**Product**
A desktop gantry screwdriving robot for small electrical and electronic assemblies.

**Who needs it and why**
- Machine builders put it into assembly cells and add their own fixtures and guarding.
- Hand driving gives uneven torque. The operator must be able to load one fixture while the machine works on another.

**Work**
- Working travel: 500 mm across, 300 mm fore and aft, 80 mm vertical.
- Speed: 600 mm/s horizontally, 400 mm/s vertically.
- Repeatability: ±0.02 mm.
- Each loaded fixture: up to 10 kg, 150 mm wide and 70 mm high.
- Fixtures fit M4 threads on a 20 mm grid and two 4 mm dowels 80 mm apart.

**Screws**
- Steel M3 with cross recess, up to 10 mm long, supplied by the machine from a loose fill.
- Driver range 0.3 to 1.6 N m, 1,000 rpm without load, so that M4 can follow with other feed parts.
- The machine must notice a screw that has not gone fully home.

**Place and supply**
- Indoor bench. Screws get dropped.
- With the operator's screen facing forward: at most 1,050 mm wide, 650 mm deep and 800 mm high.
- At most 70 kg.
- 220 V mains through a standard C14 inlet. No compressed air.
- The driver's nose must be earthed, as boards are sensitive to static.
- A 9-pin serial socket for the teaching pendant.

**Safety**
- An emergency stop brings all axes to rest, then cuts their power.
- The vertical axis must not sink without power.

**Service**
- All electrics replaceable with the machine standing on its bench.
- Drives adjustable without exposing mains parts.

**Volume and price**
- 300 machines a year.
- A middle-priced product: bought standard parts are welcome, and costly tooling must earn its place.

**Design reasoning**

**What the work asks of the machine**

The heaviest move is a 10 kg fixture at 600 mm/s. I ramp it at 3 m/s², which reaches full speed in 0.6²/(2 × 3) = 60 mm. With saddle and table about 10.8 kg moves, so the ramp takes 32 N, and about 38 N with friction. The other load is the driver's thrust. I size the structure for 125 N at the bit, which is what the vertical motor alone can push at standstill. The weight it carries can add 16 N, which raises the guide's moment and the beam's bending below by 13%.

**Two tables under a fixed bridge**

One table would leave the driver idle during loading. Two fixed fixtures under a travelling bridge would avoid that, but the bridge weighs about 17 kg, needs a synchronised drive on each side, and sweeps over the operator's hands. So the bridge stands still and carries X and Z, and two tables run fore and aft below it, 288 mm apart, each with its own motor. The screw presenter stands between them. A 150 mm fixture passes its tray with 144 − 75 − 61 = 8 mm to spare.

The bit has no fore-and-aft axis, so slots in the presenter's tray set the pick-up 3 mm either way.

**One belt drive, used four times**

A ball screw of 10 mm lead would have to turn at 3,600 rpm for 600 mm/s, where a stepper has little torque left. A 20-tooth pulley of 3 mm pitch moves 60 mm a turn and needs only 600 rpm. A NEMA 23 closed-loop stepper gives about 0.76 N m there: 0.76/0.00955 = 80 N against the 38 N needed. X moves about 4.5 kg, so its ramp asks some 14 N.

The steel-corded belt is 12 mm wide and tensioned to 45 N a run. Even if one run lost all 38 N, it would stay taut. But the two runs load each motor's shaft with 2 × 45 = 90 N, 18.5 mm from the flange, where NEMA 23 makers commonly allow about 75 N; a motor rated for it must be found before release. A jack screw pulls the idler's shoe in the belt's plane, so the shoe does not cock, and two screws then lock it.

**Table units 26 mm high**

The bed is a shallow extruded channel, 68 mm between its walls. Two MGN12 blocks take 54 mm and leave 14, but the belt clamp is 18 wide. So each table runs on one MGN15 rail with two blocks, beside the belt. Thrust at the edge of a 150 mm fixture acts 89 mm from the rail: 125 × 0.089 = 11 N m, shared by two blocks that each bear about 45 N m at rest.

The length follows from the stroke: 300 travel, 82 saddle and 12 at each end for overrun and buffer make 406 mm. A cover spans the unit, and the saddle reaches round its skirts, so dropped screws stay off the rail. The motor hangs below the deck. It is 76 mm long and clears the bottom tray by 8 mm, which sets the base's 95 mm height.

**Bridge**

The beam is a 6063 extrusion, 84 × 79 mm, with rail seats and belt trough in front and a duct behind. Its 10 mm upper and lower duct walls alone give about 1.0 × 10⁶ mm⁴. With 125 N in the middle of 620 mm it bends FL³/48EI = 0.009 mm. The bit stands well ahead of the beam, so twist matters more and must be measured. The columns are extrusions too, located on dowels.

**A driver that floats**

A rigidly held driver would turn any height error into a blow or a lost recess. The driver therefore rises up to 15 mm on its own short rail, against two springs of 2.6 N/mm each. They are compressed by 4 mm when fitted, so with about 10 N of weight the bit presses with 2 × 2.6 × 4 + 10 = 31 N at first touch. At 6 mm it presses with about 62 N, meant for M3, and at 12 mm with about 93 N, meant for M4. An inductive sensor sees the float rise, and Z's count at that moment gives the height of the screw's head.

Vacuum pick-up would need air or a pump. The screws are steel, so a magnetised bit holds them. The price is that stainless or brass screws cannot be used.

A spring-applied brake of 0.4 N m holds 42 N at the Z belt, against 16 N of weight.

**Materials and processes at 300 a year**

Long pieces of constant section (side members, columns, beam, front panel, beds, covers and saddles) are 6063 extrusions, milled where they locate something. Brackets, tables and slides are milled from 6061, since no casting tool pays at this number. Cross members, deck plates and tray are laser-cut S235, zinc plated. The hoods are 1.2 mm DC01, bent and powder coated; the supplies' brackets are bent from the same sheet and zinc plated. The presenter tray is milled acetal.

Motors, guides, belts, brake, driver, presenter, touch panel, drag chain, supplies and safety relay are bought.

**Power, stop and cables**

Four supplies give 36, 30, 24 and 15 V. The stop button's two contacts go to a safety relay. The board ramps the axes down in 0.6/3 = 0.2 s, and after 0.5 s the relay cuts the motor and driver supplies and the brake's coil.

The harness climbs inside the right column into the beam. The head's cables go on through a drag chain of 55 mm bend radius, nine times the thickest cable. An earth wire ends on a collar round the driver's nose.

**Assembly and service**

The side and cross members are bolted loosely, and the tray goes in from below. The dowels of the table units then space the frame before it is tightened. Front, bridge, head, chain and screen follow. The rear panel and the deck close the base, and the presenter goes on last.

Each deck plate has two screws and draws off to the rear, which opens board, motor drivers and relay from above. Table belts are tensioned from above the deck, with cover and front end plate off. The X jack is reached through the right column, once the screen's post is off, and the Z jack from below the head. To ease the lock screws, the beam's cover comes off for X, and the driver and the head's cover for Z.

**Check against the brief**

- **Travel:** met, 500 × 300 × 80 mm, with 2 mm of free overrun at each end.
- **Speed:** met by calculation. Z needs 400 rpm and, ramped alike, about 16 + 1.6 × 3 = 21 N of its 80 N; two ramps take 53 of its 80 mm. A loaded table has many times the rotor's inertia, so its motor driver must be tuned.
- **Repeatability:** to be tested. One encoder count is 60/4,000 = 0.015 mm, so little of the ±0.02 mm is left for belt and guides. The belt's stretch under 6 N of friction is to be calculated first.
- **Fixture:** 10 kg and 150 mm met. At 70 mm high, a 10 mm screw passes about 10 mm above. A screw seated with 6 mm of float must lie at least 17 mm above the table, so low work needs a raised fixture.
- **Fixture interface:** met, with M4 on a 20 mm grid and dowels 80 mm apart.
- **Screws and torque:** 0.3 to 1.6 N m and 1,000 rpm met by the bought driver. The presenter takes loose M3; M4 needs another rail, escapement and bit. Notches 5 mm deep over a closed floor would miss screws 10 mm long, so it is bought with rail and notches open below, over a channel of 7 mm: 5 + 7 = 12 mm. At 93 N of thrust the Z belt carries about 77 N, and at the 62 N meant for M3 still 62 − 16 = 46 N. Both are more than its 45 N tension, so one run can go slack. It must be tensioned to 80 N a run; whether the motor's shaft bears 2 × 80 = 160 N, or needs an outer bearing, has to be worked out. Driving at the top of the torque range is to be tested.
- **Screw not home:** the height reading provides for it; to be tested.
- **Size:** met, about 930 wide, 550 deep and 693 mm high. Swung backward, the screen reaches about 100 mm behind the rear panel.
- **Mass:** estimated at about 65 kg against 70, too close for an estimate; to be summed piece by piece before release, and to be weighed.
- **Mains, no air, earthed nose, pendant socket:** met.
- **Stop and holding:** met by design; the stop's timing is to be tested.
- **Electrics replaceable on the bench:** met. Screws from under the tray would be out of reach, so brackets on the sides of the four supplies are screwed to the tray from above. For the three under the tables, the table unit is lifted out first. The motor supply is 215 mm long and the cross members leave 210 mm, so it comes out tilted. For its brackets and the logic supply's to pass, the motor drivers beside them come off first. The screwdriver supply draws out over the board, once the two motor drivers behind it are off.
- **Drives adjustable away from mains:** met for the belts. Missed for tuning the motor drivers, which stand near mains terminals under the deck. Each of these terminals needs a screwed-on insulating cover that stays on during tuning. The cables bend close above the terminals, so covers and cable runs have to be laid out together.
- **Price:** not costed. Whether the eight extrusion dies earn their place at 300 a year isn't shown either; both sums must be done before release.

A head cover as deep as the Z plate would pinch fingers: at the top of Z, the driver's arm would stand 9 mm below it. The arm can rise 4 mm more, through 2 mm of overrun and 2 mm of squeezed buffer. So the cover's front ends 20 mm higher, for the 9 − 4 + 20 = 25 mm that a finger needs. Behind the arm its sides reach down to the plate's edge and screen the Z belt; that the belt stays out of reach has to be checked. At the bottom of Z, the slide's wing comes down to a buffer whose top stands only 22 − 20 = 2 mm above the front's edge; that no finger gets between them has to be checked too. The cover's edge is folded blunt, but the cell's guarding must keep fingers away from the moving head and tables.

**Open points**

Not yet in the model that follows, and holding up release: mains terminal covers, tighter Z belt, motors whose shafts are rated for the belts' pull.

design.py (build123d, millimetres) builds the pieces and their assembly, and ends with product, the parts list, where each made piece names the folder of its shop programs. Its other words: bodies: what moves as one, the first standing still; joins: how the copies of a body hold; joints: a tree, each at 0 in the pose drawn; stops: copies that meet at the end of a range; loops: pins that close a linkage; couples: gears, screws, belts and cables; springs: their two ends; cables: drawn only; order: each copy with the way it comes from, and how far; show: about six seconds of the product at work; carries: the load of its use; yearly: how many are made in a year; spec: the ratings, loads, sizes and flows of such a product; drives: what moves each axis; tools: tool points with their payload. Part 1 of 4:

FILE: design.py
"""Desktop gantry screwdriving robot: one head on X and Z, two Y tables and a screw presenter between them."""

import itertools
import math

from build123d import *


UP, DOWN, FRONT, BACK, LEFT, RIGHT = (0, 0, 1), (0, 0, -1), (0, -1, 0), (0, 1, 0), (-1, 0, 0), (1, 0, 0)
CUT = Mode.SUBTRACT


def both(half, middle=0):
    return (middle - half, middle + half)


def row(count, pitch, middle=0):
    return tuple(middle + pitch * (k - (count - 1) / 2) for k in range(count))


def grid(*axes):
    """Every point that the given x, y and z values make."""
    return list(itertools.product(*(a if isinstance(a, tuple) else (a,) for a in axes)))


# ---------------------------------------------------------------- sizes

# Metric screws: coarse pitch, tap drill, clearance hole, counterbore, ISO 4762 head and key
PITCH = {2.5: 0.45, 3: 0.5, 4: 0.7, 5: 0.8, 6: 1, 8: 1.25}
TAP_DRILL = {2.5: 2.05, 3: 2.5, 4: 3.3, 5: 4.2, 6: 5, 8: 6.8}
CLEARANCE = {2.5: 2.9, 3: 3.4, 4: 4.5, 5: 5.5, 6: 6.6, 8: 9}
COUNTERBORE = {2.5: 5.1, 3: 6.1, 4: 7.6, 5: 9.5}
HEAD_D = {2.5: 4.5, 3: 5.5, 4: 7, 5: 8.5, 6: 10}
KEY = {2.5: 2, 3: 2.5, 4: 3, 5: 4, 6: 5}
DOWEL_D, DOWEL_IN, DOWEL_PRESS, DOWEL_SLIP = 4, 6.5, 3.98, 4.01  # ISO 2338, and its reamed holes
DOWEL_SLOT_W, DOWEL_FLOAT, DOWEL_SEAT = 4.03, 0.5, 7  # the slot for a pair's second dowel, its room either way, and the depth of a blind seat

# Base
BASE_HALF, BASE_Z, BASE_H = 310, 35, 95
DECK_Z = BASE_Z + BASE_H
SIDE_T, SIDE_FRONT, SIDE_REAR = 22, -239, 198
INNER_HALF = BASE_HALF - SIDE_T
SIDE_SLOTS = (16, 83)
SIDE_PORT_X, SIDE_PORTS = -14, (10, 85)
HARNESS_Y, HARNESS_Z, HARNESS_WINDOW = 91, 49, (24, 36)
DECK_FRONT = -248
SLOPE_TOP, NOSE, PANEL_Y = (-257, BASE_H), (-298, 47), -282
FRONT_LINE = [(*SLOPE_TOP, 4), (*NOSE, 8), (PANEL_Y, 34, 6), (PANEL_Y, 0, 1)]
SLOPE = math.atan2(SLOPE_TOP[1] - NOSE[1], SLOPE_TOP[0] - NOSE[0])
SLOPE_OUT = (0, -math.sin(SLOPE), math.cos(SLOPE))
PANEL_T, PANEL_LIP = 3, -258
PANEL_PORTS = [(-254, 89), (-289, 47), (-277, 3.5)]
CAP_SCREW_Y, CAP_SCREW_Z = -244, (20, 70)
FOOT_X, FOOT_REACH, FOOT_D, FOOT_TOP = 263, 168, 46, 60
FOOT_GAP, WELD_NUT_HOLE = FOOT_D / 2 + 2, 10.5  # DIN 929 M8
FRAME_Y = -35
CROSS_T, CROSS_REACH, CROSS_FLANGE, CROSS_HALF = 5, 145, 40, 276
CROSS_TAB, CROSS_TAB_Z, CROSS_BOLT_Y, CROSS_BOLT_Z, CROSS_DECK_Y = 72, (12, 72), 32, (31, 57), -25
CROSS_WINDOWS, TRAY_T, TRAY_SCREW_X = (-205, -70, 70, 205), 3, row(4, 130)
REAR_T, INLET_X, FAN_X, GLAND_X, REAR_Z = 2, -225, 20, -55, 48
REAR_EARTH_X, TRAY_EARTHS, PANEL_EARTH, TAG_T = (-187, -167), grid(row(4, 20, -240), 50, 0), (-110, -266), 0.8
DECK_GAP, DECK_SCREW_Y, DECK_SCREW_X, SIDE_DECK_SCREW_X = 0.5, FRAME_Y + CROSS_REACH + CROSS_DECK_Y, both(82), both(20)

# Front controls
BUTTON_HOLE, CONTROL_Z, SLOPE_RUN = 16.2, 16, 27
SLOPE_BUTTON_X, LOW_BUTTON_X, STOP_X, ROCKER_X, SOCKET_X = (-162, 124, 162, 200), (124, 162), 200, -19, -187
SLOPE_BUTTONS = grid(SLOPE_BUTTON_X, SLOPE_TOP[0] - SLOPE_RUN * math.cos(SLOPE), SLOPE_TOP[1] - SLOPE_RUN * math.sin(SLOPE))
ROCKER_HOLE, SOCKET_HOLE, SOCKET_SCREWS = (25, 18), (19, 11), 12.5  # the socket is a DE-9
NUT_ROOM, SOCKET_WALL = 25.6, 1.5  # milled from behind, for the nuts' wrench and for the socket's flange

# Bridge; the beam's y runs from its front face
COLUMN_T, COLUMN_W, COLUMN_H, COLUMN_Y = 25, 80, 519, 99
COLUMN_BOLT_Y, COLUMN_PORT_Y, COLUMN_GROOVE_Y = 27.5, 34, 22
COLUMN_DOWEL, BEAM_DOWEL_Y = (33, 5), 50
BEAM_H, BEAM_D, BEAM_FRONT = 84, 79, 60
BEAM_TOP = BASE_Z + COLUMN_H
BEAM_Z = BEAM_TOP - BEAM_H / 2
BEAM_DEEP_PORTS, BEAM_REAR_PORT, BEAM_PORT_Z = (23, 37), 64, 36.5
BEAM_PAD, BEAM_FLOOR, BEAM_WALL = 12, 30, 4
COVER_HALF_H, COVER_CROWN, COVER_EDGE, COVER_BACK, COVER_PIN = 33.5, -15, -11.5, -9.5, (-12.2, 6)
COVER_GROOVE_Z, END_CAP_W, END_CAP_SCREW, END_CAP_BEVEL = 26, 22, (15, 13), 1.5
SHEET_T = 1.2  # covers, bent to a radius of one thickness
X_HOOD_X, X_HOOD_L, X_HOOD_H, X_HOOD_D, X_HOOD_SCREW = -260, 100, 60, 40, (25, 38)

# Belt drive of all four axes: x runs from the motor to the idler, z rises from the plate that carries them
PLATE_T = 8
MOTOR_W, MOTOR_BOLT, MOTOR_PILOT, MOTOR_L, ENCODER_L = 56.4, 47.14 / 2, 38.1, 56, 20  # NEMA 23
SHAFT_L, BRAKE_SHAFT_L, SHAFT_FLAT, PULLEY_SET_Z = 21, 42, 3.5, 9
TEETH, TOOTH_PITCH, PULLEY_D, FLANGE_D = 20, 3, 18.3, 22  # HTD 3M
BELT_W, BELT_T, BELT_Z = 12, 1.3, 10.5  # tensioned to 45 N a run
WHEEL_Z, FLANGE_T = both(BELT_W / 2 + 0.5, BELT_Z), 0.8
CLAMP_L, CLAMP_LOW, CLAMP_TOP, CLAMP_SCREW, CLAMP_SET, GRIP_T = 30, 2.8, 19.5, 10, 4.5, 4
CLAMP_SIDES, CLAMP_WINDOW = (-4.5, 13.5), ((4.3, PULLEY_D / 2 + BELT_T), both(BELT_W / 2 + 0.3, BELT_Z))
BEARING_Z, BEARING_W, WASHER_T = 4.5, 5, 0.5
SLIDER_T, SLIDER_END, SLIDER_SLOT, TAKE_UP, LOCK_SCREWS = 2.5, 18, 11, 1.5, grid(14, both(8), 0)
JACK_X, JACK_H = 24.5, 16  # the head of the screw that draws the slider lies so far beyond the idler
SENSOR_L, SENSOR_W, SENSOR_H, SENSOR_SINK, SENSOR_EARLY, SENSOR_SCREWS = 28, 12, 6, 4, 2, grid((6.5, 13.5), 0, 0)
SENSOR_TAIL, PLUG_HOLE = SENSOR_L - SENSOR_W / 2, 11.6
# Past each end of its stroke an axis runs free for OVERRUN, and then a metal face meets polyurethane buffers of 200 N/mm each.
# A table with 10 kg at 600 mm/s, still driven, squeezes its pair by 3.5; the head squeezes its one by 3.6, the Z slide by 2.
OVERRUN, BUFFER_D, BUFFER_L = 2, 10, 10

# Miniature guides MGN12H and MGN15C: rail height, hole pitch, height in all, block width, length, holes across and along, depth of thread
GUIDES = {12: (8, 25, 13, 27, 45.4, 20, 20, 3.5), 15: (10, 40, 16, 32, 42, 25, 20, 4)}
RAIL_SINK, DATUM_H = 4.5, 2  # each rail is pressed against a milled shoulder while its screws are tightened

Y_X, Y_MIDDLE, Y_HALF_L, Y_HALF_W, Y_H, Y_END_T, Y_STROKE = 144, -36, 203, 50, 26, 8, 300
Y_BED_H, Y_BED_PORT, Y_COVER_PORT = 10, (38, 5.5), (46, 20.5)
Y_RAIL_X, Y_RAIL_L, Y_PAD, Y_BLOCK_Y, Y_BED_SCREW_X, Y_BUFFERS = -14, 404, 3, 22, 42.5, grid(both(37), 0, 17)
Y_BELT_X, Y_MOTOR, Y_SPAN, Y_CLAMP = 19, 194, 372, 9
Y_BED_SCREW_Y = both(CROSS_REACH + CROSS_DECK_Y, FRAME_Y - Y_MIDDLE)
CROSS_DOWEL_Y, Y_BASE_SCREW_X = -16, both(35)
Y_DOWELS = [(-end * Y_BED_SCREW_X, FRAME_Y - Y_MIDDLE + end * (CROSS_REACH + CROSS_DOWEL_Y), 0) for end in (-1, 1)]
SADDLE_L, TABLE_Z, TABLE, TABLE_GRID, TABLE_SCREW = 2 * (Y_HALF_L - BUFFER_L - OVERRUN) - Y_STROKE, 27, (140, 125, 8), row(6, 20), (61.5, 20)
TABLE_AT, TABLE_SEAT = -114, (57, 66)
TABLE_DOWELS = grid(both(TABLE_SCREW[0]), 0, TABLE[2])
Y_RAIL_SEAT, SADDLE_SEAT, SADDLE_SEAT_Z = (Y_RAIL_X - 7.5, Y_RAIL_X + 9), both(GUIDES[15][3] / 2, Y_RAIL_X), Y_PAD + GUIDES[15][2]  # milled flat

# X axis
X_STROKE, HEAD_X = 500, -105
X_RAIL_L, X_RAIL_Z, X_BLOCK_X, X_MOTOR, X_SPAN, X_CLAMP = 608, 21, 23, -280, 570, 4
CARRIAGE_HALF, CARRIAGE_T, CARRIAGE_D, CHEEK, CHEEK_SCREW = (BASE_HALF - BUFFER_L - OVERRUN - X_STROKE / 2, 42.5), 7, 16, 8, (34.5, 38.5)
CHEEK_DOWELS = [(side * 25, -CARRIAGE_D, side * CHEEK_SCREW[1]) for side in (-1, 1)]

# Head; y runs from the front of the Z plate, z from its lower edge
HEAD_Y, HEAD_Z, HEAD_W, HEAD_H, HEAD_FRONT, HEAD_R = 35, 385, 82, 262, -57, 25
HOOD_Z, HOOD_D, HOOD_VENTS = 200, 90, row(5, 8, 59)
HEAD_EDGE, HEAD_STEP = 20, -14  # the cover's front ends so high, for a finger above the driver's arm; behind the step its sides reach down
Z_PLATE_HALF = HEAD_W / 2 - SHEET_T - 0.15  # room for the covers' bends and powder
Z_STROKE = 80
Z_RAIL_X, Z_RAIL_L, Z_RAIL_Z, Z_MOTOR, Z_SPAN, Z_CLAMP = 25, 135, 81, 231, 198, 51
GUARD_D, GUARD_H, GUARD_SCREWS, GUARD_JACK_Z = 18, 12, (both(7), 7.5), 4.5
HOOD_CABLE = PLATE_T + MOTOR_L + 10, Z_MOTOR - HOOD_Z
HEAD_SCREW_Z, HOOD_SCREW_Z, TIE_Z, TIE_Y = (20, 185), (212, 250), (32, 155), -10
SLIDE_T, SLIDE_WEB, SLIDE_Z, SLIDE_HALF, SLIDE_CHANNEL, WING = 12, 5.5, (-103, 68), 25, 12, (39, 17)
Z_STOP, Z_STOP_T = Z_STROKE / 2 + OVERRUN + WING[1] + BUFFER_L, 10
Z_STOP_SCREW_X, Z_STOP_FOOT, Z_BUFFER = (17.5, 25.5), 12, (34, -19)
KEY_HOLES = both(LOCK_SCREWS[1][1]), -42  # with Z 60 down, a key reaches the slider's lock screws through them
BRAKE_Z, BRAKE_FLANGE = 25, 3
BRAKE_SCREWS = [tuple(Vector(-24, 0, 0).rotate(Axis.Z, a)) for a in row(3, 120)]
HEAD_WINDOW, JUNCTION_AT, JUNCTION, JUNCTION_SCREWS = (-22, 0, 184), (27, PLATE_T, 185), (22, 18, 26), grid(6, 18, both(9))

# Floating mount; z runs from the lower edge of the float plate
FLOAT_STROKE, FLOAT_RAIL_L, FLOAT_RAIL_Z, FLOAT_DROP, FLOAT_BLOCK_Z = 15, 70, -66, 130, 56
FLOAT_HALF, FLOAT_T = 29, 12
LUG_Z, LUG_H, POST_AT, GUIDE_POST_D, FLOAT_FITTED = 102, 10, (21, 6.5), 6, 38
LUG_SCREW_X, BRIDGE_FRONT, HEIGHT_SENSOR_Z, HEIGHT_LEAD_R = both(12), -8, -14.5, 15
# With the driver's weight the pair presses the bit on with 31 N at first touch, 62 N at 6 of float (M3, 0.6 N m) and 93 N at 12 (M4, 1.6 N m)
FLOAT_SPRING = {"wire": 1.2, "outer": 9.5, "active_coils": 14, "free_length": 42, "shot_peened": True}
BRIDGE_Z = LUG_Z + LUG_H + FLOAT_FITTED

# Screwdriver; z runs from the shoulder of its body
BIT_Y, NOSE_D, ARM_T, HOLDER_H, HOLDER_FOOT, COLLAR_Z, COLLAR_H, COLLAR_R, NUT_END, BIT_END = -52, 24, 8, 31, 10, -60, 12, 14.7, -98, -128
CLAMP_BOLTS, HOLDER_BOLTS, ARM_BOLT_X = ((-19, -1), (-19, 10)), ((-12, 21), (12, 21)), 18
SLIT, CLAMP_PINCH, HOLDER_PINCH = 1.6, 19, -16
CHUCK_BALL, CHUCK_END = (-2.5, 0, -93), NUT_END - 2

# Drag chain, 15 x 21 inside. The links' stops hold its loop round and its upper run clear of the motor box
CHAIN_PITCH, CHAIN_H, CHAIN_W, CHAIN_Y, CHAIN_START, CHAIN_COUNT = 30, 19, 30, 109, 198, 22
CHAIN_BLOCK_X, CHAIN_BLOCK_H, CHAIN_BOLTS, FIXED_END_L, MOVING_END_L = 14.5, 27, (20, 32), 45, 66
CHAIN_LYING, CHAIN_TURN, CHAIN_BEND, CHAIN_PLAY = 7, 30, 32, 1  # links that never lift; degrees a link in the loop, at its stop, and backward
CHAIN_LANES = {"motor": (6, 4, 3), "head": (5, -5, 3), "screwdriver": (5, 4, -3), "earth": (5, -3, -3)}  # diameter, across, above
CHAIN_RISE = HEAD_Z + HEAD_H + CHAIN_BLOCK_H - BEAM_TOP


def chain_headings(head_x):
    """The links' headings from the fixed end on: the loop rolls on, and the upper run tilts, until the last pin lies in the moving end."""
    lying, tilt, reach = CHAIN_COUNT / 2, 0, head_x + CHAIN_BLOCK_X - sum(CHAIN_BOLTS) / 2 - CHAIN_START
    for _ in range(80):
        headings = [max(tilt, min(180, 180 - CHAIN_TURN * (k - lying))) for k in range(CHAIN_COUNT)]
        x, z = (CHAIN_PITCH * sum(f(math.radians(a)) for a in headings) for f in (math.cos, math.sin))
        lying, tilt = lying + (x - reach) / (3 * CHAIN_PITCH), tilt + (CHAIN_RISE - z) / 5
    return headings


CHAIN_HEADINGS = chain_headings(HEAD_X)
CHAIN_PINS = list(itertools.accumulate(CHAIN_HEADINGS, lambda p, a: p + Vector(CHAIN_PITCH, 0, 0).rotate(Axis.Y, -a), initial=Vector(CHAIN_START, CHAIN_Y, BEAM_TOP + CHAIN_H / 2)))
CHAIN_BLOCK_BOLTS = both((CHAIN_BOLTS[1] - CHAIN_BOLTS[0]) / 2)

# Presenter; y runs from its front
FEEDER_Y, FEEDER_HALF, FEEDER_L, FEEDER_H, FEEDER_STEP, FEEDER_FLOOR = -60, 53, 162, 131, (65, 70), 10
FEEDER_LINE = [(0, 0), (FEEDER_L, 0), (FEEDER_L, FEEDER_H, 5), (FEEDER_STEP[0], FEEDER_H, 5), (*FEEDER_STEP, 3), (0, FEEDER_STEP[1], 2)]
FEEDER_EAR_T, FEEDER_SET, FEEDER_SCREWS, TRACK_W = 6, 3, (both(30), 18), 3.2  # the track takes M3
SHANK_ROOM = 7  # below the track, which is 5 high, for screws 10 long
FEEDER_TRAY_SCREWS, FEEDER_LOCK = grid(both(66.5), (40, 120), FEEDER_EAR_T), (50, -8, 14)
FEEDER_SIDE_SCREWS, TRACK_SCREWS = ((146, 125), (75, 125), (75, 80), (46, 65), (8, 40)), grid(15, (42, 54), FEEDER_STEP[1])
FEEDER_SIDE_THREADS = {side: [(side * (FEEDER_HALF - 1.5), *p) for p in FEEDER_SIDE_SCREWS] for side in (-1, 1)}
FEEDER_DISPLAY = (12, 38), (107, 120)
BARRIER_YOKE = both(21.5), (1.5, 5), (FEEDER_STEP[1], FEEDER_STEP[1] + 1.5)

# Screen; x and y run from its pivot, z from the top of the column
PIVOT, SCREEN, SCREEN_AT, SCREEN_DEPTH, SCREEN_FRAME_T = (371, 85), (203, 143), (116.5, -99.5), 23, 2
SCREEN_SCREWS, PANEL_SCREWS, DISPLAY = (both(95), both(65)), (both(84), both(50)), (both(69), both(39, 4))
SCREEN_PLATE_T, POST_H, POST_EAR, SCREEN_ARM_H, SCREEN_PIN_D, SWIVEL = 6, 64, 7, 28, 10, (-90, 94)
SCREEN_ARM_BOLTS, SCREEN_POST_BOLTS, SCREEN_PINCH = (both(12, 50), 12), grid(-24, (-8, 5), 0), 9.5
SCREEN_CABLE_X, SCREEN_CABLE_Z, PIN_DOWEL = -25, 20, (-5.8, 0, 0)
PIN_FLAT, PIN_FLAT_W, HINGE_BLOCK, HINGE_BLOCK_Z = -5.5, 12.4, (13, 8, 12), -15
HINGE_BLOCK_SCREWS = grid(both(2.5), PIN_FLAT, HINGE_BLOCK_Z)

# Electrics on the bottom tray: middle, size. Board, drivers and relay stand under the three plates of the deck
SUPPLIES = {"Motor supply": ((150, -60), (115, 215, 30)), "Logic supply": ((-142, -120), (97, 99, 30)),
            "Presenter supply": ((-142, -5), (82, 99, 30)), "Screwdriver supply": ((0, -140), (145, 60, 36))}
# Each supply's pairs of brackets, in y from its middle. A bracket's x runs out from the supply's side
SUPPLY_BRACKETS = {"Motor supply": (-52, 81), "Logic supply": (8,), "Presenter supply": (0,), "Screwdriver supply": (8,)}
BRACKET_W, BRACKET_L, BRACKET_H, BRACKET_SCREW_X, BRACKET_SCREW_Z = 12, 11, 20, 7, 15
DRIVER_X, DRIVER_Y, DRIVER_SCREWS = (*both(74), *both(18, 246)), -45, grid(-7, both(54), 0)
RELAY_AT, RELAY, RELAY_SCREWS = (-256, -45), (45, 114, 76), grid(0, both(62), 0)
BOARD_AT, BOARD, BOARD_LIFT = (0, -18), (110, 170, 1.6), 10
BOARD_HOLES = grid(both(49), row(3, 79), 0)
BOARD_PLUGS = {"power": (-47, -62), "screwdriver": (-47, -42), "pendant": (-47, -20), "relay": (-47, 16), "fan": (-47, 34), "presenter": (-47, 60),
               "Y1 driver": (47, -58), "Y2 driver": (47, -26), "X driver": (47, 26), "Z driver": (47, 58),
               "head": (-24, 77), "X home": (-2, 77), "screen": (30, 77), "Y1 home": (-35, -77), "Y2 home": (35, -77),
               **{f"button {k + 1}": (x, -77) for k, x in enumerate(row(5, 11))}}


# ---------------------------------------------------------------- features


def seats(out, points):
    """A place at each point, its z pointing out of the face."""
    return [Location(Plane(p, z_dir=out)) for p in points]


def block(xs, ys, zs, mode=Mode.ADD):
    with Locations(tuple(sum(span) / 2 for span in (xs, ys, zs))):
        Box(*(abs(span[1] - span[0]) for span in (xs, ys, zs)), mode=mode)


def rods(out, points, d, length):
    with Locations(*seats(out, points)):
        Cylinder(d / 2, length, align=(Align.CENTER, Align.CENTER, Align.MIN))


def holes(out, points, d, depth):
    with Locations(*seats(out, points)):
        Cylinder(d / 2, depth, align=(Align.CENTER, Align.CENTER, Align.MAX), mode=CUT)


def cones(out, points, depth, wide, narrow, height):
    with Locations(*[seat * Pos(0, 0, -depth) for seat in seats(out, points)]):
        Cone(narrow / 2, wide / 2, height, align=(Align.CENTER, Align.CENTER, Align.MAX), mode=CUT)


def blind_tapped(out, points, m, depth):
    """A thread at its major diameter, with the tap drill and its point below."""
    holes(out, points, m, depth)
    holes(out, points, TAP_DRILL[m], depth + 2 * PITCH[m])
    cones(out, points, depth + 2 * PITCH[m], TAP_DRILL[m], 0, 0.3 * TAP_DRILL[m])


def dowel_seats(out, points, d=2.98):
    """Reamed blind for a dowel, with the pilot drill and its point below."""
    pilot = round(d - 0.2, 1)
    holes(out, points, d, DOWEL_SEAT)
    holes(out, points, pilot, DOWEL_SEAT + 0.5)
    cones(out, points, DOWEL_SEAT + 0.5, pilot, 0, 0.3 * pilot)


def dowel_slot(out, pair, depth):
    """Takes the second dowel of a pair and points at the first, so that it sets the angle and leaves their distance free."""
    first, second = map(Vector, pair)
    extrude(Plane(second, first - second, out) * slot(*grid(both(DOWEL_FLOAT), 0), DOWEL_SLOT_W), depth, dir=-Vector(out), mode=CUT)


def counterbored(out, points, m, depth, sink):
    holes(out, points, CLEARANCE[m], depth)
    holes(out, points, COUNTERBORE[m], sink)


def countersunk(out, points, m, depth):
    holes(out, points, CLEARANCE[m], depth)
    cones(out, points, 0, 2.24 * m, m, 0.62 * m)  # ISO 10642


def outline(*corners):
    """A sketch through corners (u, v) or (u, v, radius)."""
    with BuildSketch() as sketch:
        Polygon(*[c[:2] for c in corners], align=None)
        for u, v, radius in (c for c in corners if len(c) == 3):
            fillet(sketch.vertices().sort_by_distance((u, v, 0))[0], radius)
    return sketch.sketch


def symmetric(*corners, about="v"):
    """An outline from its half on one side of the u or v axis."""
    su, sv = (-1, 1) if about == "v" else (1, -1)
    return outline(*corners, *[(su * c[0], sv * c[1], *c[2:]) for c in reversed(corners)])


def oblong(us, vs, radius=0):
    return outline(*[(us[i], vs[j], radius)[:3 if radius else 2] for i, j in ((0, 0), (1, 0), (1, 1), (0, 1))])


def slot(a, b, width):
    with BuildSketch() as sketch:
        SlotCenterPoint(((a[0] + b[0]) / 2, (a[1] + b[1]) / 2), b, width)
    return sketch.sketch


def hexagon(across):
    with BuildSketch() as sketch:
        RegularPolygon(across / 2, 6, major_radius=False)
    return sketch.sketch


def prism(axis, sketch, span, mode=Mode.ADD, at=Location()):
    """Extrudes a sketch along X (drawn in y, z), Y (drawn in x, z) or Z."""
    plane, way = {"X": (Plane.YZ, RIGHT), "Y": (Plane.XZ, BACK), "Z": (Plane.XY, UP)}[axis]
    start = at * Pos(Vector(way) * min(span))
    extrude(start * Location(plane) * sketch, abs(span[1] - span[0]), dir=(start * Pos(way)).position - start.position, mode=mode)


def turned(*corners, mode=Mode.ADD):
    """Revolves an outline of (radius, z) about z."""
    revolve(Plane.XZ * outline(*corners), Axis.Z, mode=mode)


def rail_holes(size, length, middle=0):
    pitch = GUIDES[size][1]
    return row(int((length - 10) // pitch) + 1, pitch, middle)


def block_holes(size, across=0, along=0):
    return both(GUIDES[size][5] / 2, across), both(GUIDES[size][6] / 2, along)


# ---------------------------------------------------------------- places

BASE = Pos(0, 0, BASE_Z)
CROSSES = [Pos(0, FRAME_Y, BASE_Z + TRAY_T) * Rot(0, 0, a) * Pos(0, CROSS_REACH, 0) for a in (180, 0)]
FEET = [Pos(p) for p in grid(both(FOOT_X), both(FOOT_REACH, FRAME_Y), 0)]
SIDES = {hand: Pos(hand * BASE_HALF, 0, BASE_Z) for hand in (-1, 1)}
COLUMNS = {hand: at * Pos(0, COLUMN_Y, 0) for hand, at in SIDES.items()}
TRAY = Pos(0, 0, BASE_Z + TRAY_T)
REAR = Pos(0, SIDE_REAR + REAR_T, BASE_Z + REAR_Z) * Rot(-90, 0, 0)
FASCIA = Pos(0, PANEL_Y, BASE_Z + CONTROL_Z) * Rot(90, 0, 0)
BUTTONS = [BASE * Pos(p) * Rot(math.degrees(SLOPE), 0, 0) for p in SLOPE_BUTTONS] + [FASCIA * Pos(x, 0, 0) for x in LOW_BUTTON_X]
# One stud to each earth wire: inlet and strap on the rear panel; nose, front panel, supplies and strap on the tray; one on the front panel
EARTH_STUDS = [*[(REAR * Pos(x, 0, -REAR_T) * Rot(180, 0, 0), REAR_T) for x in REAR_EARTH_X], *[(TRAY * Pos(p), TRAY_T) for p in TRAY_EARTHS], (BASE * Pos(*PANEL_EARTH, PANEL_T), PANEL_T)]
DECK = Pos(0, 0, DECK_Z)
SIDE_DECKS = [DECK * Pos(x, 0, 0) for x in both((Y_X + Y_HALF_W + INNER_HALF) / 2)]
BOARD_PLACE = Pos(*BOARD_AT, BASE_Z + BOARD_LIFT)
Y_UNITS = [Pos(x, Y_MIDDLE, DECK_Z) for x in both(Y_X)]
Y_ENDS = [[unit * Rot(0, 0, a) * Pos(0, Y_HALF_L, 0) for a in (180, 0)] for unit in Y_UNITS]
SADDLES = [unit * Pos(0, TABLE_AT, 0) for unit in Y_UNITS]
BEAM = Pos(0, BEAM_FRONT, BEAM_Z)
END_CAPS = [BEAM * Rot(0, a, 0) * Pos(BASE_HALF, 0, 0) for a in (180, 0)]
X_HOOD = BEAM * Pos(X_HOOD_X, BEAM_D, 0)
CARRIAGE = BEAM * Pos(HEAD_X, BEAM_PAD - GUIDES[12][2], 0)
HEAD = Pos(HEAD_X, HEAD_Y, HEAD_Z)
Z_STOPS = [HEAD * Pos(0, 0, z) for z in both(Z_STOP + Z_STOP_T / 2, Z_RAIL_Z)]
SLIDE = HEAD * Pos(0, -GUIDES[12][2], Z_RAIL_Z + Z_STROKE / 2)
FLOAT = SLIDE * Pos(0, -SLIDE_T - GUIDES[12][2], -FLOAT_DROP)
FLOAT_POSTS = [FLOAT * Pos(x, POST_AT[1], LUG_Z + LUG_H) for x in both(POST_AT[0])]
ARM_REACH = FLOAT.position.Y - BIT_Y
TOOL = FLOAT * Pos(0, -ARM_REACH, ARM_T)
HOLDER = TOOL * Pos(0, 0, -2 * ARM_T - HOLDER_H)
COLLAR_TAG = TOOL * seats(LEFT, [(-COLLAR_R, 0, COLLAR_Z + COLLAR_H / 2)])[0]
CHAIN_BLOCK = HEAD * Pos(CHAIN_BLOCK_X, CHAIN_Y - HEAD_Y, HEAD_H)
CHAIN_LINKS = [Pos(p) * Rot(0, -a, 0) for p, a in zip(CHAIN_PINS, CHAIN_HEADINGS)]
FEEDER_TRAY = Pos(0, FEEDER_Y, DECK_Z)
FEEDER = FEEDER_TRAY * Pos(0, 0, FEEDER_FLOOR)
HINGE = Pos(*PIVOT, BEAM_TOP)
SCREEN_ARM = HINGE * Pos(0, 0, POST_EAR - POST_H)
SCREEN_BOX = HINGE * Pos(SCREEN_AT[0], 0, SCREEN_AT[1]) * Rot(90, 0, 0)
SCREEN_FRAME = SCREEN_BOX * Pos(0, 0, SCREEN_DEPTH)
COLUMN_PORTS = grid(BASE_HALF + COLUMN_T / 2 - PIVOT[0], both(COLUMN_PORT_Y, COLUMN_Y - PIVOT[1]), 0)

# Guides and drives lie along their own x, with z away from the face that carries them
LEVEL, UPRIGHT = Rot(90, 0, 0), Location(Plane((0, 0, 0), DOWN, FRONT))
Y_RAILS = [unit * Pos(Y_RAIL_X, 0, Y_PAD) * Rot(0, 0, 90) for unit in Y_UNITS]
X_RAILS = [BEAM * Pos(0, BEAM_PAD, z) * LEVEL for z in both(X_RAIL_Z)]
Z_RAILS = [HEAD * Pos(x, 0, Z_RAIL_Z) * UPRIGHT for x in both(Z_RAIL_X)]
FLOAT_RAIL = SLIDE * Pos(0, -SLIDE_T, FLOAT_RAIL_Z) * UPRIGHT
HEIGHT_SENSOR = SLIDE * Pos(0, -SLIDE_T, HEIGHT_SENSOR_Z) * UPRIGHT * Rot(0, 0, 180)


class BeltDrive:
    """Where the parts of one axis's drive lie. clamp and home are the clamp's distances from the motor, as drawn and at the home end of the stroke;
    run and outlet turn the clamp and the motor. The sensor lies sunk in the plate, and the clamp passes over it."""

    def __init__(self, name, on, moves, at, span, clamp, home, run=0, outlet=90):
        self.name, self.on, self.moves, self.at, self.span = name, on, moves, at, span
        self.motor = at * Pos(0, 0, -PLATE_T) * Rot(0, 0, outlet)
        self.idler = at * Pos(span, 0, 0)
        self.clamp = at * Pos(clamp, 0, 0) * Rot(0, 0, run)
        self.sensor = at * Pos(home, 0, 0) * Rot(0, 0, run) * Pos(-SENSOR_EARLY, 0, -SENSOR_SINK)


DRIVES = [
    *[BeltDrive(f"Y{k}", "frame", f"table {k}", unit * Pos(Y_BELT_X, Y_MOTOR, 0) * Rot(0, 0, -90), Y_SPAN, Y_MOTOR - TABLE_AT - Y_CLAMP, Y_MOTOR + Y_STROKE / 2 - Y_CLAMP) for k, unit in enumerate(Y_UNITS, 1)],
    BeltDrive("X", "frame", "head", BEAM * Pos(X_MOTOR, BEAM_FLOOR, 0) * LEVEL, X_SPAN, HEAD_X + X_CLAMP - X_MOTOR, X_STROKE / 2 + X_CLAMP - X_MOTOR, outlet=0),
    BeltDrive("Z", "head", "slide", HEAD * Pos(0, 0, Z_MOTOR) * UPRIGHT, Z_SPAN, *[Z_MOTOR - Z_RAIL_Z - Z_STROKE / 2 - Z_CLAMP] * 2, run=180),
]
MOTOR_BOLTS = grid(both(MOTOR_BOLT), both(MOTOR_BOLT), 0)
BRAKE = DRIVES[3].at * Pos(0, 0, BRAKE_Z)
JACK_BLOCK_SCREWS = grid(JACK_X, both(8), JACK_H)


def drive_seat(drive, origin):
    """What a plate needs for a drive: motor register and threads, the slider's slot and threads, and the sensor's pocket, threads and a hole that passes its plug."""
    with Locations(origin.inverse() * drive.at):
        holes(UP, [(0, 0, 0)], FLANGE_D + 4, PLATE_T)
        holes(DOWN, [(0, 0, -PLATE_T)], MOTOR_PILOT + 0.2, 2)
        holes(UP, MOTOR_BOLTS, 4, PLATE_T)
    with Locations(origin.inverse() * drive.idler):
        holes(UP, LOCK_SCREWS, 3, PLATE_T)
    with Locations(origin.inverse() * drive.sensor):
        holes(UP, SENSOR_SCREWS, 3, PLATE_T - SENSOR_SINK)
        holes(UP, [(SENSOR_TAIL, 0, 0)], PLUG_HOLE, PLATE_T - SENSOR_SINK)
    prism("Z", slot((0, 0), (SENSOR_TAIL, 0), SENSOR_W + 1), (0, SENSOR_SINK), CUT, origin.inverse() * drive.sensor)
    prism("Z", slot((-TAKE_UP, 0), (TAKE_UP, 0), SLIDER_SLOT), (-PLATE_T, 0), CUT, origin.inverse() * drive.idler)


# ---------------------------------------------------------------- base


def harness_window(middle):
    return oblong(both(HARNESS_WINDOW[0] / 2, middle), both(HARNESS_WINDOW[1] / 2, HARNESS_Z), 6)


def side_member(hand):
    with BuildPart() as part:
        length = (SIDE_FRONT, SIDE_REAR)
        prism("Y", oblong((0, -hand * SIDE_T), (0, BASE_H), 0.8), length)
        prism("Y", oblong((-hand * 4, -hand * 15), (26, 73), 1.5), length, CUT)
        for z in SIDE_SLOTS:  # T-slots, size 6
            block((0, -hand * 3), length, both(3.1, z), CUT)
            prism("Y", oblong((-hand * 2, -hand * 7), both(5.5, z), 0.5), length, CUT)
        inward = (-hand, 0, 0)
        holes(inward, grid(-hand * SIDE_T, both(CROSS_REACH + CROSS_BOLT_Y, FRAME_Y), tuple(z + TRAY_T for z in CROSS_BOLT_Z)), 6, 7)
        blind_tapped(BACK, grid(hand * SIDE_PORT_X, SIDE_REAR, SIDE_PORTS), 4, 10)
        dowel_seats((hand, 0, 0), grid(0, both(COLUMN_DOWEL[0], COLUMN_Y), COLUMN_DOWEL[1]), DOWEL_PRESS)
        if hand > 0:
            prism("X", harness_window(HARNESS_Y), (-SIDE_T, 0), CUT)
    return part.part


def make_left_side_member():
    return side_member(-1)


def make_right_side_member():
    return side_member(1)


def cross_window(x):
    return oblong(both(48, x), both(16, (BASE_H - TRAY_T - PLATE_T) / 2), 8)


def make_cross_member():
    """A Z of steel plate: the Y units and the deck lie on its upper flange and the feet stand under its lower one"""
    t, high = CROSS_T, BASE_H - TRAY_T - PLATE_T
    with BuildPart() as part:
        prism("X", outline((CROSS_FLANGE, 0), (CROSS_FLANGE, t), (0, t, t), (0, high, 2 * t), (-CROSS_FLANGE, high), (-CROSS_FLANGE, high - t), (-t, high - t, t), (-t, 0, 2 * t)), both(CROSS_HALF))
        prism("Z", symmetric((INNER_HALF, -t, 2 * t), (INNER_HALF, CROSS_TAB), (INNER_HALF - t, CROSS_TAB), (INNER_HALF - t, 0, t)), CROSS_TAB_Z)
        for x in CROSS_WINDOWS:
            prism("Y", cross_window(x), (-t, 0), CUT)
        holes(UP, [(x + dx, CROSS_DECK_Y, high) for x in both(Y_X) for dx in both(Y_BED_SCREW_X)], 5, t)
        holes(UP, grid(both(Y_X, -Y_BED_SCREW_X), CROSS_DOWEL_Y, high), DOWEL_SLIP, t)
        holes(UP, grid((*DECK_SCREW_X, *(at.position.X + x for at in SIDE_DECKS for x in SIDE_DECK_SCREW_X)), CROSS_DECK_Y, high), 4, t)
        holes(DOWN, grid(both(FOOT_X), FOOT_REACH - CROSS_REACH, 0), WELD_NUT_HOLE, t)
        holes(DOWN, grid(TRAY_SCREW_X, FOOT_REACH - CROSS_REACH, 0), 4, t)
        for hand in (-1, 1):
            holes((hand, 0, 0), grid(hand * INNER_HALF, CROSS_BOLT_Y, CROSS_BOLT_Z), CLEARANCE[6], t)
            holes((hand, 0, 0), grid(hand * INNER_HALF, FRAME_Y - CROSS_REACH - CAP_SCREW_Y, tuple(z - TRAY_T for z in CAP_SCREW_Z)), 4, t)
    return part.part


def corner_cap(hand):
    with BuildPart() as part:
        prism("X", outline((SIDE_FRONT, 0), (SIDE_FRONT, BASE_H), *FRONT_LINE), (0, -hand * SIDE_T))
        counterbored((hand, 0, 0), grid(0, CAP_SCREW_Y, CAP_SCREW_Z), 4, SIDE_T, 4.2)
        counterbored((hand, 0, 0), [(0, *p) for p in PANEL_PORTS], 2.5, SIDE_T, 3)
    return part.part


def make_left_corner_cap():
    return corner_cap(-1)


def make_right_corner_cap():
    return corner_cap(1)


def make_front_panel():
    with BuildSketch() as section:
        add(outline((0, 0), (0, BASE_H), *FRONT_LINE))
        offset(amount=-PANEL_T, kind=Kind.INTERSECTION, mode=CUT)
        add(outline((DECK_FRONT, BASE_H), (DECK_FRONT, 10), (PANEL_LIP, 10), (PANEL_LIP, 0), (0, 0), (0, BASE_H)), mode=CUT)
        for port, radius in zip(PANEL_PORTS, (4, 4, 3)):
            with Locations(port):
                Circle(radius)
        add([Face(wire) for wire in section.face().inner_wires()])
    with BuildPart() as part:
        prism("X", section.sketch, both(INNER_HALF))
        holes(SLOPE_OUT, SLOPE_BUTTONS, BUTTON_HOLE, PANEL_T + 0.5)
        holes(FRONT, grid((*LOW_BUTTON_X, STOP_X), PANEL_Y, CONTROL_Z), BUTTON_HOLE, PANEL_T)
        for x, (w, h) in ((ROCKER_X, ROCKER_HOLE), (SOCKET_X, SOCKET_HOLE)):
            prism("Y", oblong(both(w / 2, x), both(h / 2, CONTROL_Z), 2.2), (PANEL_Y, PANEL_Y + PANEL_T), CUT)
        prism("Y", slot((LOW_BUTTON_X[0], CONTROL_Z), (STOP_X, CONTROL_Z), NUT_ROOM), (PANEL_Y + PANEL_T, PANEL_LIP), CUT)
        prism("Y", slot(*grid(both(SOCKET_SCREWS, SOCKET_X), CONTROL_Z), 16), (PANEL_Y + SOCKET_WALL, PANEL_Y + PANEL_T), CUT)
        holes(DOWN, [(*PANEL_EARTH, 0)], 4, PANEL_T)
        holes(FRONT, grid(both(SOCKET_SCREWS, SOCKET_X), PANEL_Y, CONTROL_Z), 3.2, PANEL_T)
        for hand in (-1, 1):
            blind_tapped((hand, 0, 0), [(hand * INNER_HALF, *p) for p in PANEL_PORTS], 2.5, 7)
    return part.part


def deck_plate(half, screw_x):
    """Lies on the cross members beside a Y unit. With its two screws out it draws off to the rear, and the electrics lie open from above"""
    block(both(half - DECK_GAP), (DECK_FRONT + DECK_GAP, SIDE_REAR + REAR_T), (-PLATE_T, 0))
    countersunk(UP, grid(screw_x, DECK_SCREW_Y, 0), 4, PLATE_T)


def make_deck():
    with BuildPart() as part:
        deck_plate(Y_X - Y_HALF_W, DECK_SCREW_X)
        holes(UP, [(x, y + FEEDER_Y, 0) for x, y, _ in FEEDER_TRAY_SCREWS], 4, PLATE_T)
    return part.part


def make_side_deck():
    with BuildPart() as part:
        deck_plate((INNER_HALF - Y_X - Y_HALF_W) / 2, SIDE_DECK_SCREW_X)
    return part.part


def supply_screws(name):
    """Where a supply's brackets are screwed to the tray."""
    return grid(both(SUPPLIES[name][1][0] / 2 + BRACKET_SCREW_X), SUPPLY_BRACKETS[name], 0)


def supply_sides(name, side):
    """Where they are screwed to one side of the supply."""
    return grid(side * SUPPLIES[name][1][0] / 2, SUPPLY_BRACKETS[name], BRACKET_SCREW_Z)


def make_bottom_tray():
    """Carries the electrics, and comes off past the feet"""
    with BuildPart() as part:
        prism("Z", oblong(both(INNER_HALF - 0.5), (PANEL_LIP + 0.5, SIDE_REAR - 0.5), 2), (-TRAY_T, 0))
        for hand, y in grid((-1, 1), both(FOOT_REACH, FRAME_Y)):
            block((hand * (FOOT_X - FOOT_GAP), hand * INNER_HALF), both(FOOT_GAP, y), (-TRAY_T, 0), CUT)
        holes(UP, grid(TRAY_SCREW_X, both(FOOT_REACH, FRAME_Y), 0), CLEARANCE[4], TRAY_T)
        holes(UP, TRAY_EARTHS, 4, TRAY_T)
        for name, (middle, _) in SUPPLIES.items():
            with Locations(middle):
                holes(UP, supply_screws(name), 3, TRAY_T)
        with Locations(*grid(DRIVER_X, DRIVER_Y)):
            holes(UP, DRIVER_SCREWS, 3, TRAY_T)
        with Locations(RELAY_AT):
            holes(UP, RELAY_SCREWS, 3, TRAY_T)
        with Locations(BOARD_AT):
            holes(UP, BOARD_HOLES, 4.2, TRAY_T)
        for x in row(24, 16):
            prism("Z", slot((x, -249), (x, -221), 4), (-TRAY_T, 0), CUT)
    return part.part


def make_supply_bracket():
    """Sits on a supply's side, and is screwed to the tray from above"""
    t = SHEET_T
    with BuildPart() as part:
        prism("Y", outline((0, 0, 2 * t), (BRACKET_L, 0), (BRACKET_L, t), (t, t, t), (t, BRACKET_H), (0, BRACKET_H)), both(BRACKET_W / 2))
        holes(UP, [(BRACKET_SCREW_X, 0, t)], CLEARANCE[3], t)
        holes(RIGHT, [(t, 0, BRACKET_SCREW_Z)], CLEARANCE[3], t)
    return part.part


def make_foot_plate():
    """Closes the tray's notch round a foot"""
    with BuildPart() as part:
        prism("Z", oblong(both(FOOT_GAP - 0.8), both(FOOT_GAP - 0.8), 2), (0, TRAY_T))
        holes(DOWN, [(0, 0, 0)], CLEARANCE[8], TRAY_T)
    return part.part


REAR_SCREWS = grid(both(BASE_HALF + SIDE_PORT_X), tuple(REAR_Z - z for z in SIDE_PORTS), 0)
REAR_DECK_SCREWS = [(x + dx, REAR_Z - BASE_H + PLATE_T / 2, 0) for x in both(Y_X) for dx in Y_BASE_SCREW_X]
FAN_SCREWS, INLET_SCREWS = grid(both(25, FAN_X), both(25), 0), grid(both(20, INLET_X), 0, 0)


def make_rear_panel():
    """Takes the mains inlet, two earth studs, the fan and the presenter's gland; the deck's plates pass over it"""
    with BuildPart() as part:
        prism("Z", oblong(both(BASE_HALF), (REAR_Z - BASE_H, REAR_Z), 2), (-REAR_T, 0))
        for xs in ((-INNER_HALF, -Y_X - Y_HALF_W), both(Y_X - Y_HALF_W), (Y_X + Y_HALF_W, INNER_HALF)):
            block(xs, (REAR_Z - BASE_H, REAR_Z - BASE_H + PLATE_T + DECK_GAP), (-REAR_T, 0), CUT)
        holes(UP, REAR_SCREWS + FAN_SCREWS, CLEARANCE[4], REAR_T)
        holes(UP, INLET_SCREWS + REAR_DECK_SCREWS, CLEARANCE[3], REAR_T)
        holes(UP, grid(REAR_EARTH_X, 0, 0), 4, REAR_T)
        holes(UP, [(GLAND_X, 0, 0)], 12.2, REAR_T)
        prism("Z", oblong(both(14.5, INLET_X), both(16.5), 2), (-REAR_T, 0), CUT)
        for x, half in zip(row(7, 7, FAN_X), (14, 21, 25, 26, 25, 21, 14)):
            prism("Z", slot((x, -half), (x, half), 4), (-REAR_T, 0), CUT)
    return part.part


def make_motion_board():
    """The controller's bare board"""
    with BuildPart() as part:
        block(both(BOARD[0] / 2), both(BOARD[1] / 2), (0, BOARD[2]))
        holes(DOWN, BOARD_HOLES, 3.2, BOARD[2])
    return part.part


def make_presenter_tray():
    """The slots in its ears set the pick-up under the bit, which has no axis in y."""
    half, back = FEEDER_HALF + 8, FEEDER_L + 10
    with BuildPart() as part:
        prism("Z", oblong(both(half), (-8, back), 3), (0, 41))
        block(both(half), (10, FEEDER_L - 8), (37, 41), CUT)
        block(both(FEEDER_HALF + 0.3), (-0.4, FEEDER_L), (FEEDER_FLOOR, 41), CUT)
        holes(UP, grid(both(FEEDER_HALF - 3), (3, FEEDER_L - 3.3), 41), 11, 41 - FEEDER_FLOOR)  # corner reliefs
        block(both(32), (-8, 0), (28, 41), CUT)
        prism("Z", symmetric((half, -5), (half + 11.5, 30, 3), (half + 11.5, 130, 3), (half, back - 3)), (0, FEEDER_EAR_T))
        for x, y, _ in FEEDER_TRAY_SCREWS:
            prism("Z", slot(*grid(x, both(FEEDER_SET, y)), CLEARANCE[4]), (0, FEEDER_EAR_T), CUT)
        holes(FRONT, [FEEDER_LOCK], 4, 8)
        holes(BACK, grid(FEEDER_SCREWS[0], back, FEEDER_FLOOR + FEEDER_SCREWS[1]), CLEARANCE[4], 10)
    return part.part


# ---------------------------------------------------------------- belt drive


def make_idler_sleeve():
    """Stands on the slider and carries the inner rings"""
    top = BEARING_Z + 2 * BEARING_W - 0.2
    with BuildPart() as part:
        turned((2.1, SLIDER_T), (5, SLIDER_T), (5, BEARING_Z - 0.5), (4, BEARING_Z - 0.5), (4, BEARING_Z), (2.995, BEARING_Z), (2.995, top - 0.3), (2.695, top), (2.1, top))
    return part.part


def make_tension_slider():
    """A shoe that carries the idler, with a boss in the plate's slot. The jack screw draws it in the belt's own plane, so that it does not cock,
    and two screws then lock it"""
    with BuildPart() as part:
        prism("Z", oblong((-6, SLIDER_END), both(11.5), 1), (0, SLIDER_T))
        block((FLANGE_D / 2 + 0.5, SLIDER_END), both(4.5), (0, BELT_Z + 4))
        rods(DOWN, [(0, 0, 0)], SLIDER_SLOT - 0.1, 6)
        for x, y, _ in LOCK_SCREWS:
            prism("Z", slot((x - TAKE_UP, y), (SLIDER_END + 2, y), CLEARANCE[3]), (0, SLIDER_T), CUT)
        holes(UP, [(0, 0, SLIDER_T)], 4, SLIDER_T + 6)
        holes(RIGHT, [(SLIDER_END, 0, BELT_Z)], 4, 8)
    return part.part


def make_jack_block():
    """Takes the head of a Y belt's jack screw, behind the front end plate"""
    with BuildPart() as part:
        block(both(4.5, JACK_X), both(12), (0, JACK_H))
        holes(UP, JACK_BLOCK_SCREWS, CLEARANCE[3], JACK_H)
        counterbored(RIGHT, [(JACK_X + 4.5, 0, BELT_Z)], 4, 9, 4.5)
    return part.part


def make_belt_clamp():
    """A closed sleeve in which two set screws press the toothed plate on both ends of the belt; its underside trips the home sensor"""
    with BuildPart() as part:
        block(both(CLAMP_L / 2), CLAMP_SIDES, (CLAMP_LOW, CLAMP_TOP))
        block(both(CLAMP_L / 2), *CLAMP_WINDOW, CUT)
        blind_tapped(UP, grid(both(CLAMP_SCREW), 0, CLAMP_TOP), 3, 10)
        holes(FRONT, grid(both(CLAMP_SET), CLAMP_SIDES[0], BELT_Z), 4, CLAMP_WINDOW[0][0] - CLAMP_SIDES[0])
    return part.part


# ---------------------------------------------------------------- Y units


def make_y_base():
    """Steel, which grows with the rail and takes its threads. The whole unit lifts out on it, motor and all, and two dowels bring it back"""
    with BuildPart() as part:
        block(both(Y_HALF_W), (DECK_FRONT + DECK_GAP - Y_MIDDLE, SIDE_REAR - Y_MIDDLE), (-PLATE_T, 0))
        drive_seat(DRIVES[0], Y_UNITS[0])
        holes(UP, grid(Y_RAIL_X, rail_holes(15, Y_RAIL_L), 0), 3, PLATE_T)
        holes(UP, grid(both(Y_BED_SCREW_X), Y_BED_SCREW_Y, 0), CLEARANCE[5], PLATE_T)
        holes(UP, Y_DOWELS, DOWEL_PRESS, PLATE_T)
        with Locations(Y_UNITS[0].inverse() * DRIVES[0].idler):
            holes(UP, JACK_BLOCK_SCREWS, 3, JACK_H + PLATE_T)
        blind_tapped(BACK, grid(Y_BASE_SCREW_X, SIDE_REAR - Y_MIDDLE, -PLATE_T / 2), 3, 7)
    return part.part

def make_y_bed():
    wall, pad, datum = 34, Y_RAIL_SEAT, Y_PAD + DATUM_H
    with BuildPart() as part:
        prism("Y", outline((-Y_HALF_W, 0), (Y_HALF_W, 0), (Y_HALF_W, Y_BED_H, 1), (wall, Y_BED_H, 1), (wall, 2, 0.5), (pad[1], 2), (pad[1], Y_PAD), (pad[0], Y_PAD),
                           (pad[0], datum), (pad[0] - 3, datum), (pad[0] - 3, 2), (-wall, 2, 0.5), (-wall, Y_BED_H, 1), (-Y_HALF_W, Y_BED_H, 1)), both(Y_HALF_L))
        for start, end in ((Y_MOTOR, 220), (Y_CLAMP - Y_STROKE / 2, -220)):  # room for pulley, sensor and tensioner
            prism("Z", slot((Y_BELT_X, start), (Y_BELT_X, end), 26), (0, 2), CUT)
        holes(UP, grid(Y_RAIL_X, rail_holes(15, Y_RAIL_L), Y_PAD), CLEARANCE[3], Y_PAD)
        counterbored(UP, grid(both(Y_BED_SCREW_X), Y_BED_SCREW_Y, Y_BED_H), 5, Y_BED_H, 5.2)
        holes(DOWN, Y_DOWELS[:1], DOWEL_SLIP, Y_BED_H)
        dowel_slot(DOWN, Y_DOWELS, Y_BED_H)
        for end in (-1, 1):
            blind_tapped((0, end, 0), grid(both(Y_BED_PORT[0]), end * Y_HALF_L, Y_BED_PORT[1]), 4, 10)
    return part.part


def make_y_cover():
    with BuildPart() as part:
        prism("Y", symmetric((Y_HALF_W, Y_H, 1), (Y_HALF_W, 15.5, 0.5), (43, 15.5, 2), (43, Y_H - 1.8, 0.8)), both(Y_HALF_L))
        for end in (-1, 1):
            blind_tapped((0, end, 0), grid(both(Y_COVER_PORT[0]), end * Y_HALF_L, Y_COVER_PORT[1]), 2.5, 8)
    return part.part


def make_y_end_plate():
    with BuildPart() as part:
        prism("Y", symmetric((Y_HALF_W, 0), (Y_HALF_W, Y_H, 1)), (0, Y_END_T))
        counterbored(BACK, grid(both(Y_BED_PORT[0]), Y_END_T, Y_BED_PORT[1]), 4, Y_END_T, 4.2)
        counterbored(BACK, grid(both(Y_COVER_PORT[0]), Y_END_T, Y_COVER_PORT[1]), 2.5, Y_END_T, 2.7)
        blind_tapped(FRONT, Y_BUFFERS, 3, 5)
        prism("Y", symmetric((31.5, 0), (31.5, 20, 3.2)), (0, 5), CUT)  # room for pulley or jack block
    return part.part


SADDLE_SCREWS = [p for y in both(Y_BLOCK_Y) for p in grid(*block_holes(15, Y_RAIL_X, y), CLAMP_TOP + 4)]
SADDLE_CLAMP_SCREWS = grid(Y_BELT_X, both(CLAMP_SCREW, Y_CLAMP), CLAMP_TOP + 4)


def make_y_saddle():
    """Lies on the blocks, passes under the cover's skirts and rises in two cheeks to the table. The ends of its inner legs meet the buffers."""
    inner, outer = TABLE_SEAT
    with BuildPart() as part:
        prism("Y", symmetric((42, CLAMP_TOP + 4, 1.5), (42, 14.7, 1), (52, 14.7, 1), (54, 9, 1), (inner, 9, 1), (inner, TABLE_Z), (outer, TABLE_Z), (outer, 2.5, 3),
                             (53.5, 2.5, 2), (51, 6, 2), (51, 10.7, 0.5), (33, 10.7, 1.5), (33, CLAMP_TOP, 0.5)), both(SADDLE_L / 2))
        block(SADDLE_SEAT, both(SADDLE_L / 2), (SADDLE_SEAT_Z, CLAMP_TOP))
        countersunk(UP, SADDLE_SCREWS + SADDLE_CLAMP_SCREWS, 3, 5)
        blind_tapped(UP, grid(both(TABLE_SCREW[0]), both(TABLE_SCREW[1]), TABLE_Z), 4, 10)
        dowel_seats(UP, grid(both(TABLE_SCREW[0]), 0, TABLE_Z), DOWEL_PRESS)
    return part.part


def make_table():
    w, l, t = TABLE
    with BuildPart() as part:
        prism("Z", oblong(both(w / 2), both(l / 2), 1), (0, t))
        holes(UP, grid(TABLE_GRID, TABLE_GRID, t), 4, t)
        holes(UP, grid(0, both(40), t) + TABLE_DOWELS[:1], DOWEL_SLIP, t)  # the fixture's dowels, and the saddle's first
        dowel_slot(UP, TABLE_DOWELS, t)
        counterbored(UP, grid(both(TABLE_SCREW[0]), both(TABLE_SCREW[1]), t), 4, t, 4.2)
    return part.part


# ---------------------------------------------------------------- bridge

BEAM_IN_COLUMN = (BEAM_FRONT - COLUMN_Y, BEAM_Z - BASE_Z)
BEAM_SCREW_Z = both(BEAM_PORT_Z, BEAM_IN_COLUMN[1])
BEAM_DEEP_Y = tuple(y + BEAM_IN_COLUMN[0] for y in BEAM_DEEP_PORTS)
X_BUFFER = (0, BEAM_IN_COLUMN[0] + 4.5, BEAM_IN_COLUMN[1])
X_JACK, X_JACK_SINK = (COLUMN_T, BEAM_IN_COLUMN[0] + BEAM_FLOOR - BELT_Z, BEAM_IN_COLUMN[1]), BASE_HALF + COLUMN_T - X_MOTOR - X_SPAN - JACK_X
GROMMET_AT = (COLUMN_T, -10, COLUMN_H - 100)
COLUMN_FOOT_DOWELS = grid(0, both(COLUMN_DOWEL[0]), COLUMN_DOWEL[1])
COLUMN_TOP_DOWELS, COLUMN_WALL = grid(0, BEAM_DOWEL_Y + BEAM_IN_COLUMN[0], BEAM_SCREW_Z), 4.5


def column(hand):
    out, inward, length = (hand, 0, 0), (-hand, 0, 0), (0, COLUMN_H)
    with BuildPart() as part:
        prism("Z", oblong((0, hand * COLUMN_T), both(COLUMN_W / 2), 1.5), length)
        prism("Z", oblong((hand * COLUMN_WALL, hand * (COLUMN_T - 4)), both(21), 1), length, CUT)
        for y in both(COLUMN_GROOVE_Y):  # the die rounds the grooves' lips and roots
            prism("Z", symmetric((-hand, 2), (0, 2), (0, 1, 0.4), (hand, 1, 0.4), about="u"), length, CUT, Pos(0, y, 0))
        counterbored(out, grid(hand * COLUMN_T, both(COLUMN_BOLT_Y), SIDE_SLOTS), 5, COLUMN_T, 11.3)
        counterbored(out, grid(hand * COLUMN_T, BEAM_DEEP_Y, BEAM_SCREW_Z), 4, COLUMN_T, 21)
        counterbored(out, grid(hand * COLUMN_T, BEAM_REAR_PORT + BEAM_IN_COLUMN[0], BEAM_SCREW_Z), 4, COLUMN_T, 4.2)
        blind_tapped(FRONT, grid(hand * END_CAP_SCREW[0], -COLUMN_W / 2, both(END_CAP_SCREW[1], BEAM_IN_COLUMN[1])), 4, 10)
        blind_tapped(UP, grid(hand * COLUMN_T / 2, both(COLUMN_PORT_Y), COLUMN_H), 4, 10)
        blind_tapped(inward, [X_BUFFER], 3, 5)
        dowel_seats(inward, COLUMN_FOOT_DOWELS[:1], DOWEL_SLIP)
        dowel_slot(inward, COLUMN_FOOT_DOWELS, DOWEL_SEAT)
        holes(inward, COLUMN_TOP_DOWELS[:1], DOWEL_SLIP, COLUMN_WALL)
        dowel_slot(inward, COLUMN_TOP_DOWELS, COLUMN_WALL)
        if hand > 0:  # ways for the harness
            prism("X", harness_window(HARNESS_Y - COLUMN_Y), (0, 5), CUT)
            prism("X", oblong((-1, 20), both(30, BEAM_IN_COLUMN[1]), 6), (0, 5), CUT)
            holes(out, [GROMMET_AT], 12.2, 4)
            counterbored(out, [X_JACK], 4, COLUMN_T, X_JACK_SINK)  # the X belt's jack screw
    return part.part


def make_left_column():
    return column(-1)


def make_right_column():
    return column(1)


def make_column_cap():
    """Closes the left column"""
    with BuildPart() as part:
        prism("Z", oblong(both(COLUMN_T / 2), both(COLUMN_W / 2), 1.5), (0, SHEET_T))
        holes(DOWN, grid(0, both(COLUMN_PORT_Y), 0), CLEARANCE[4], SHEET_T)
    return part.part


def chain_window():
    return oblong((CHAIN_START + 54, 296), both(9, CHAIN_Y - BEAM_FRONT), 4)
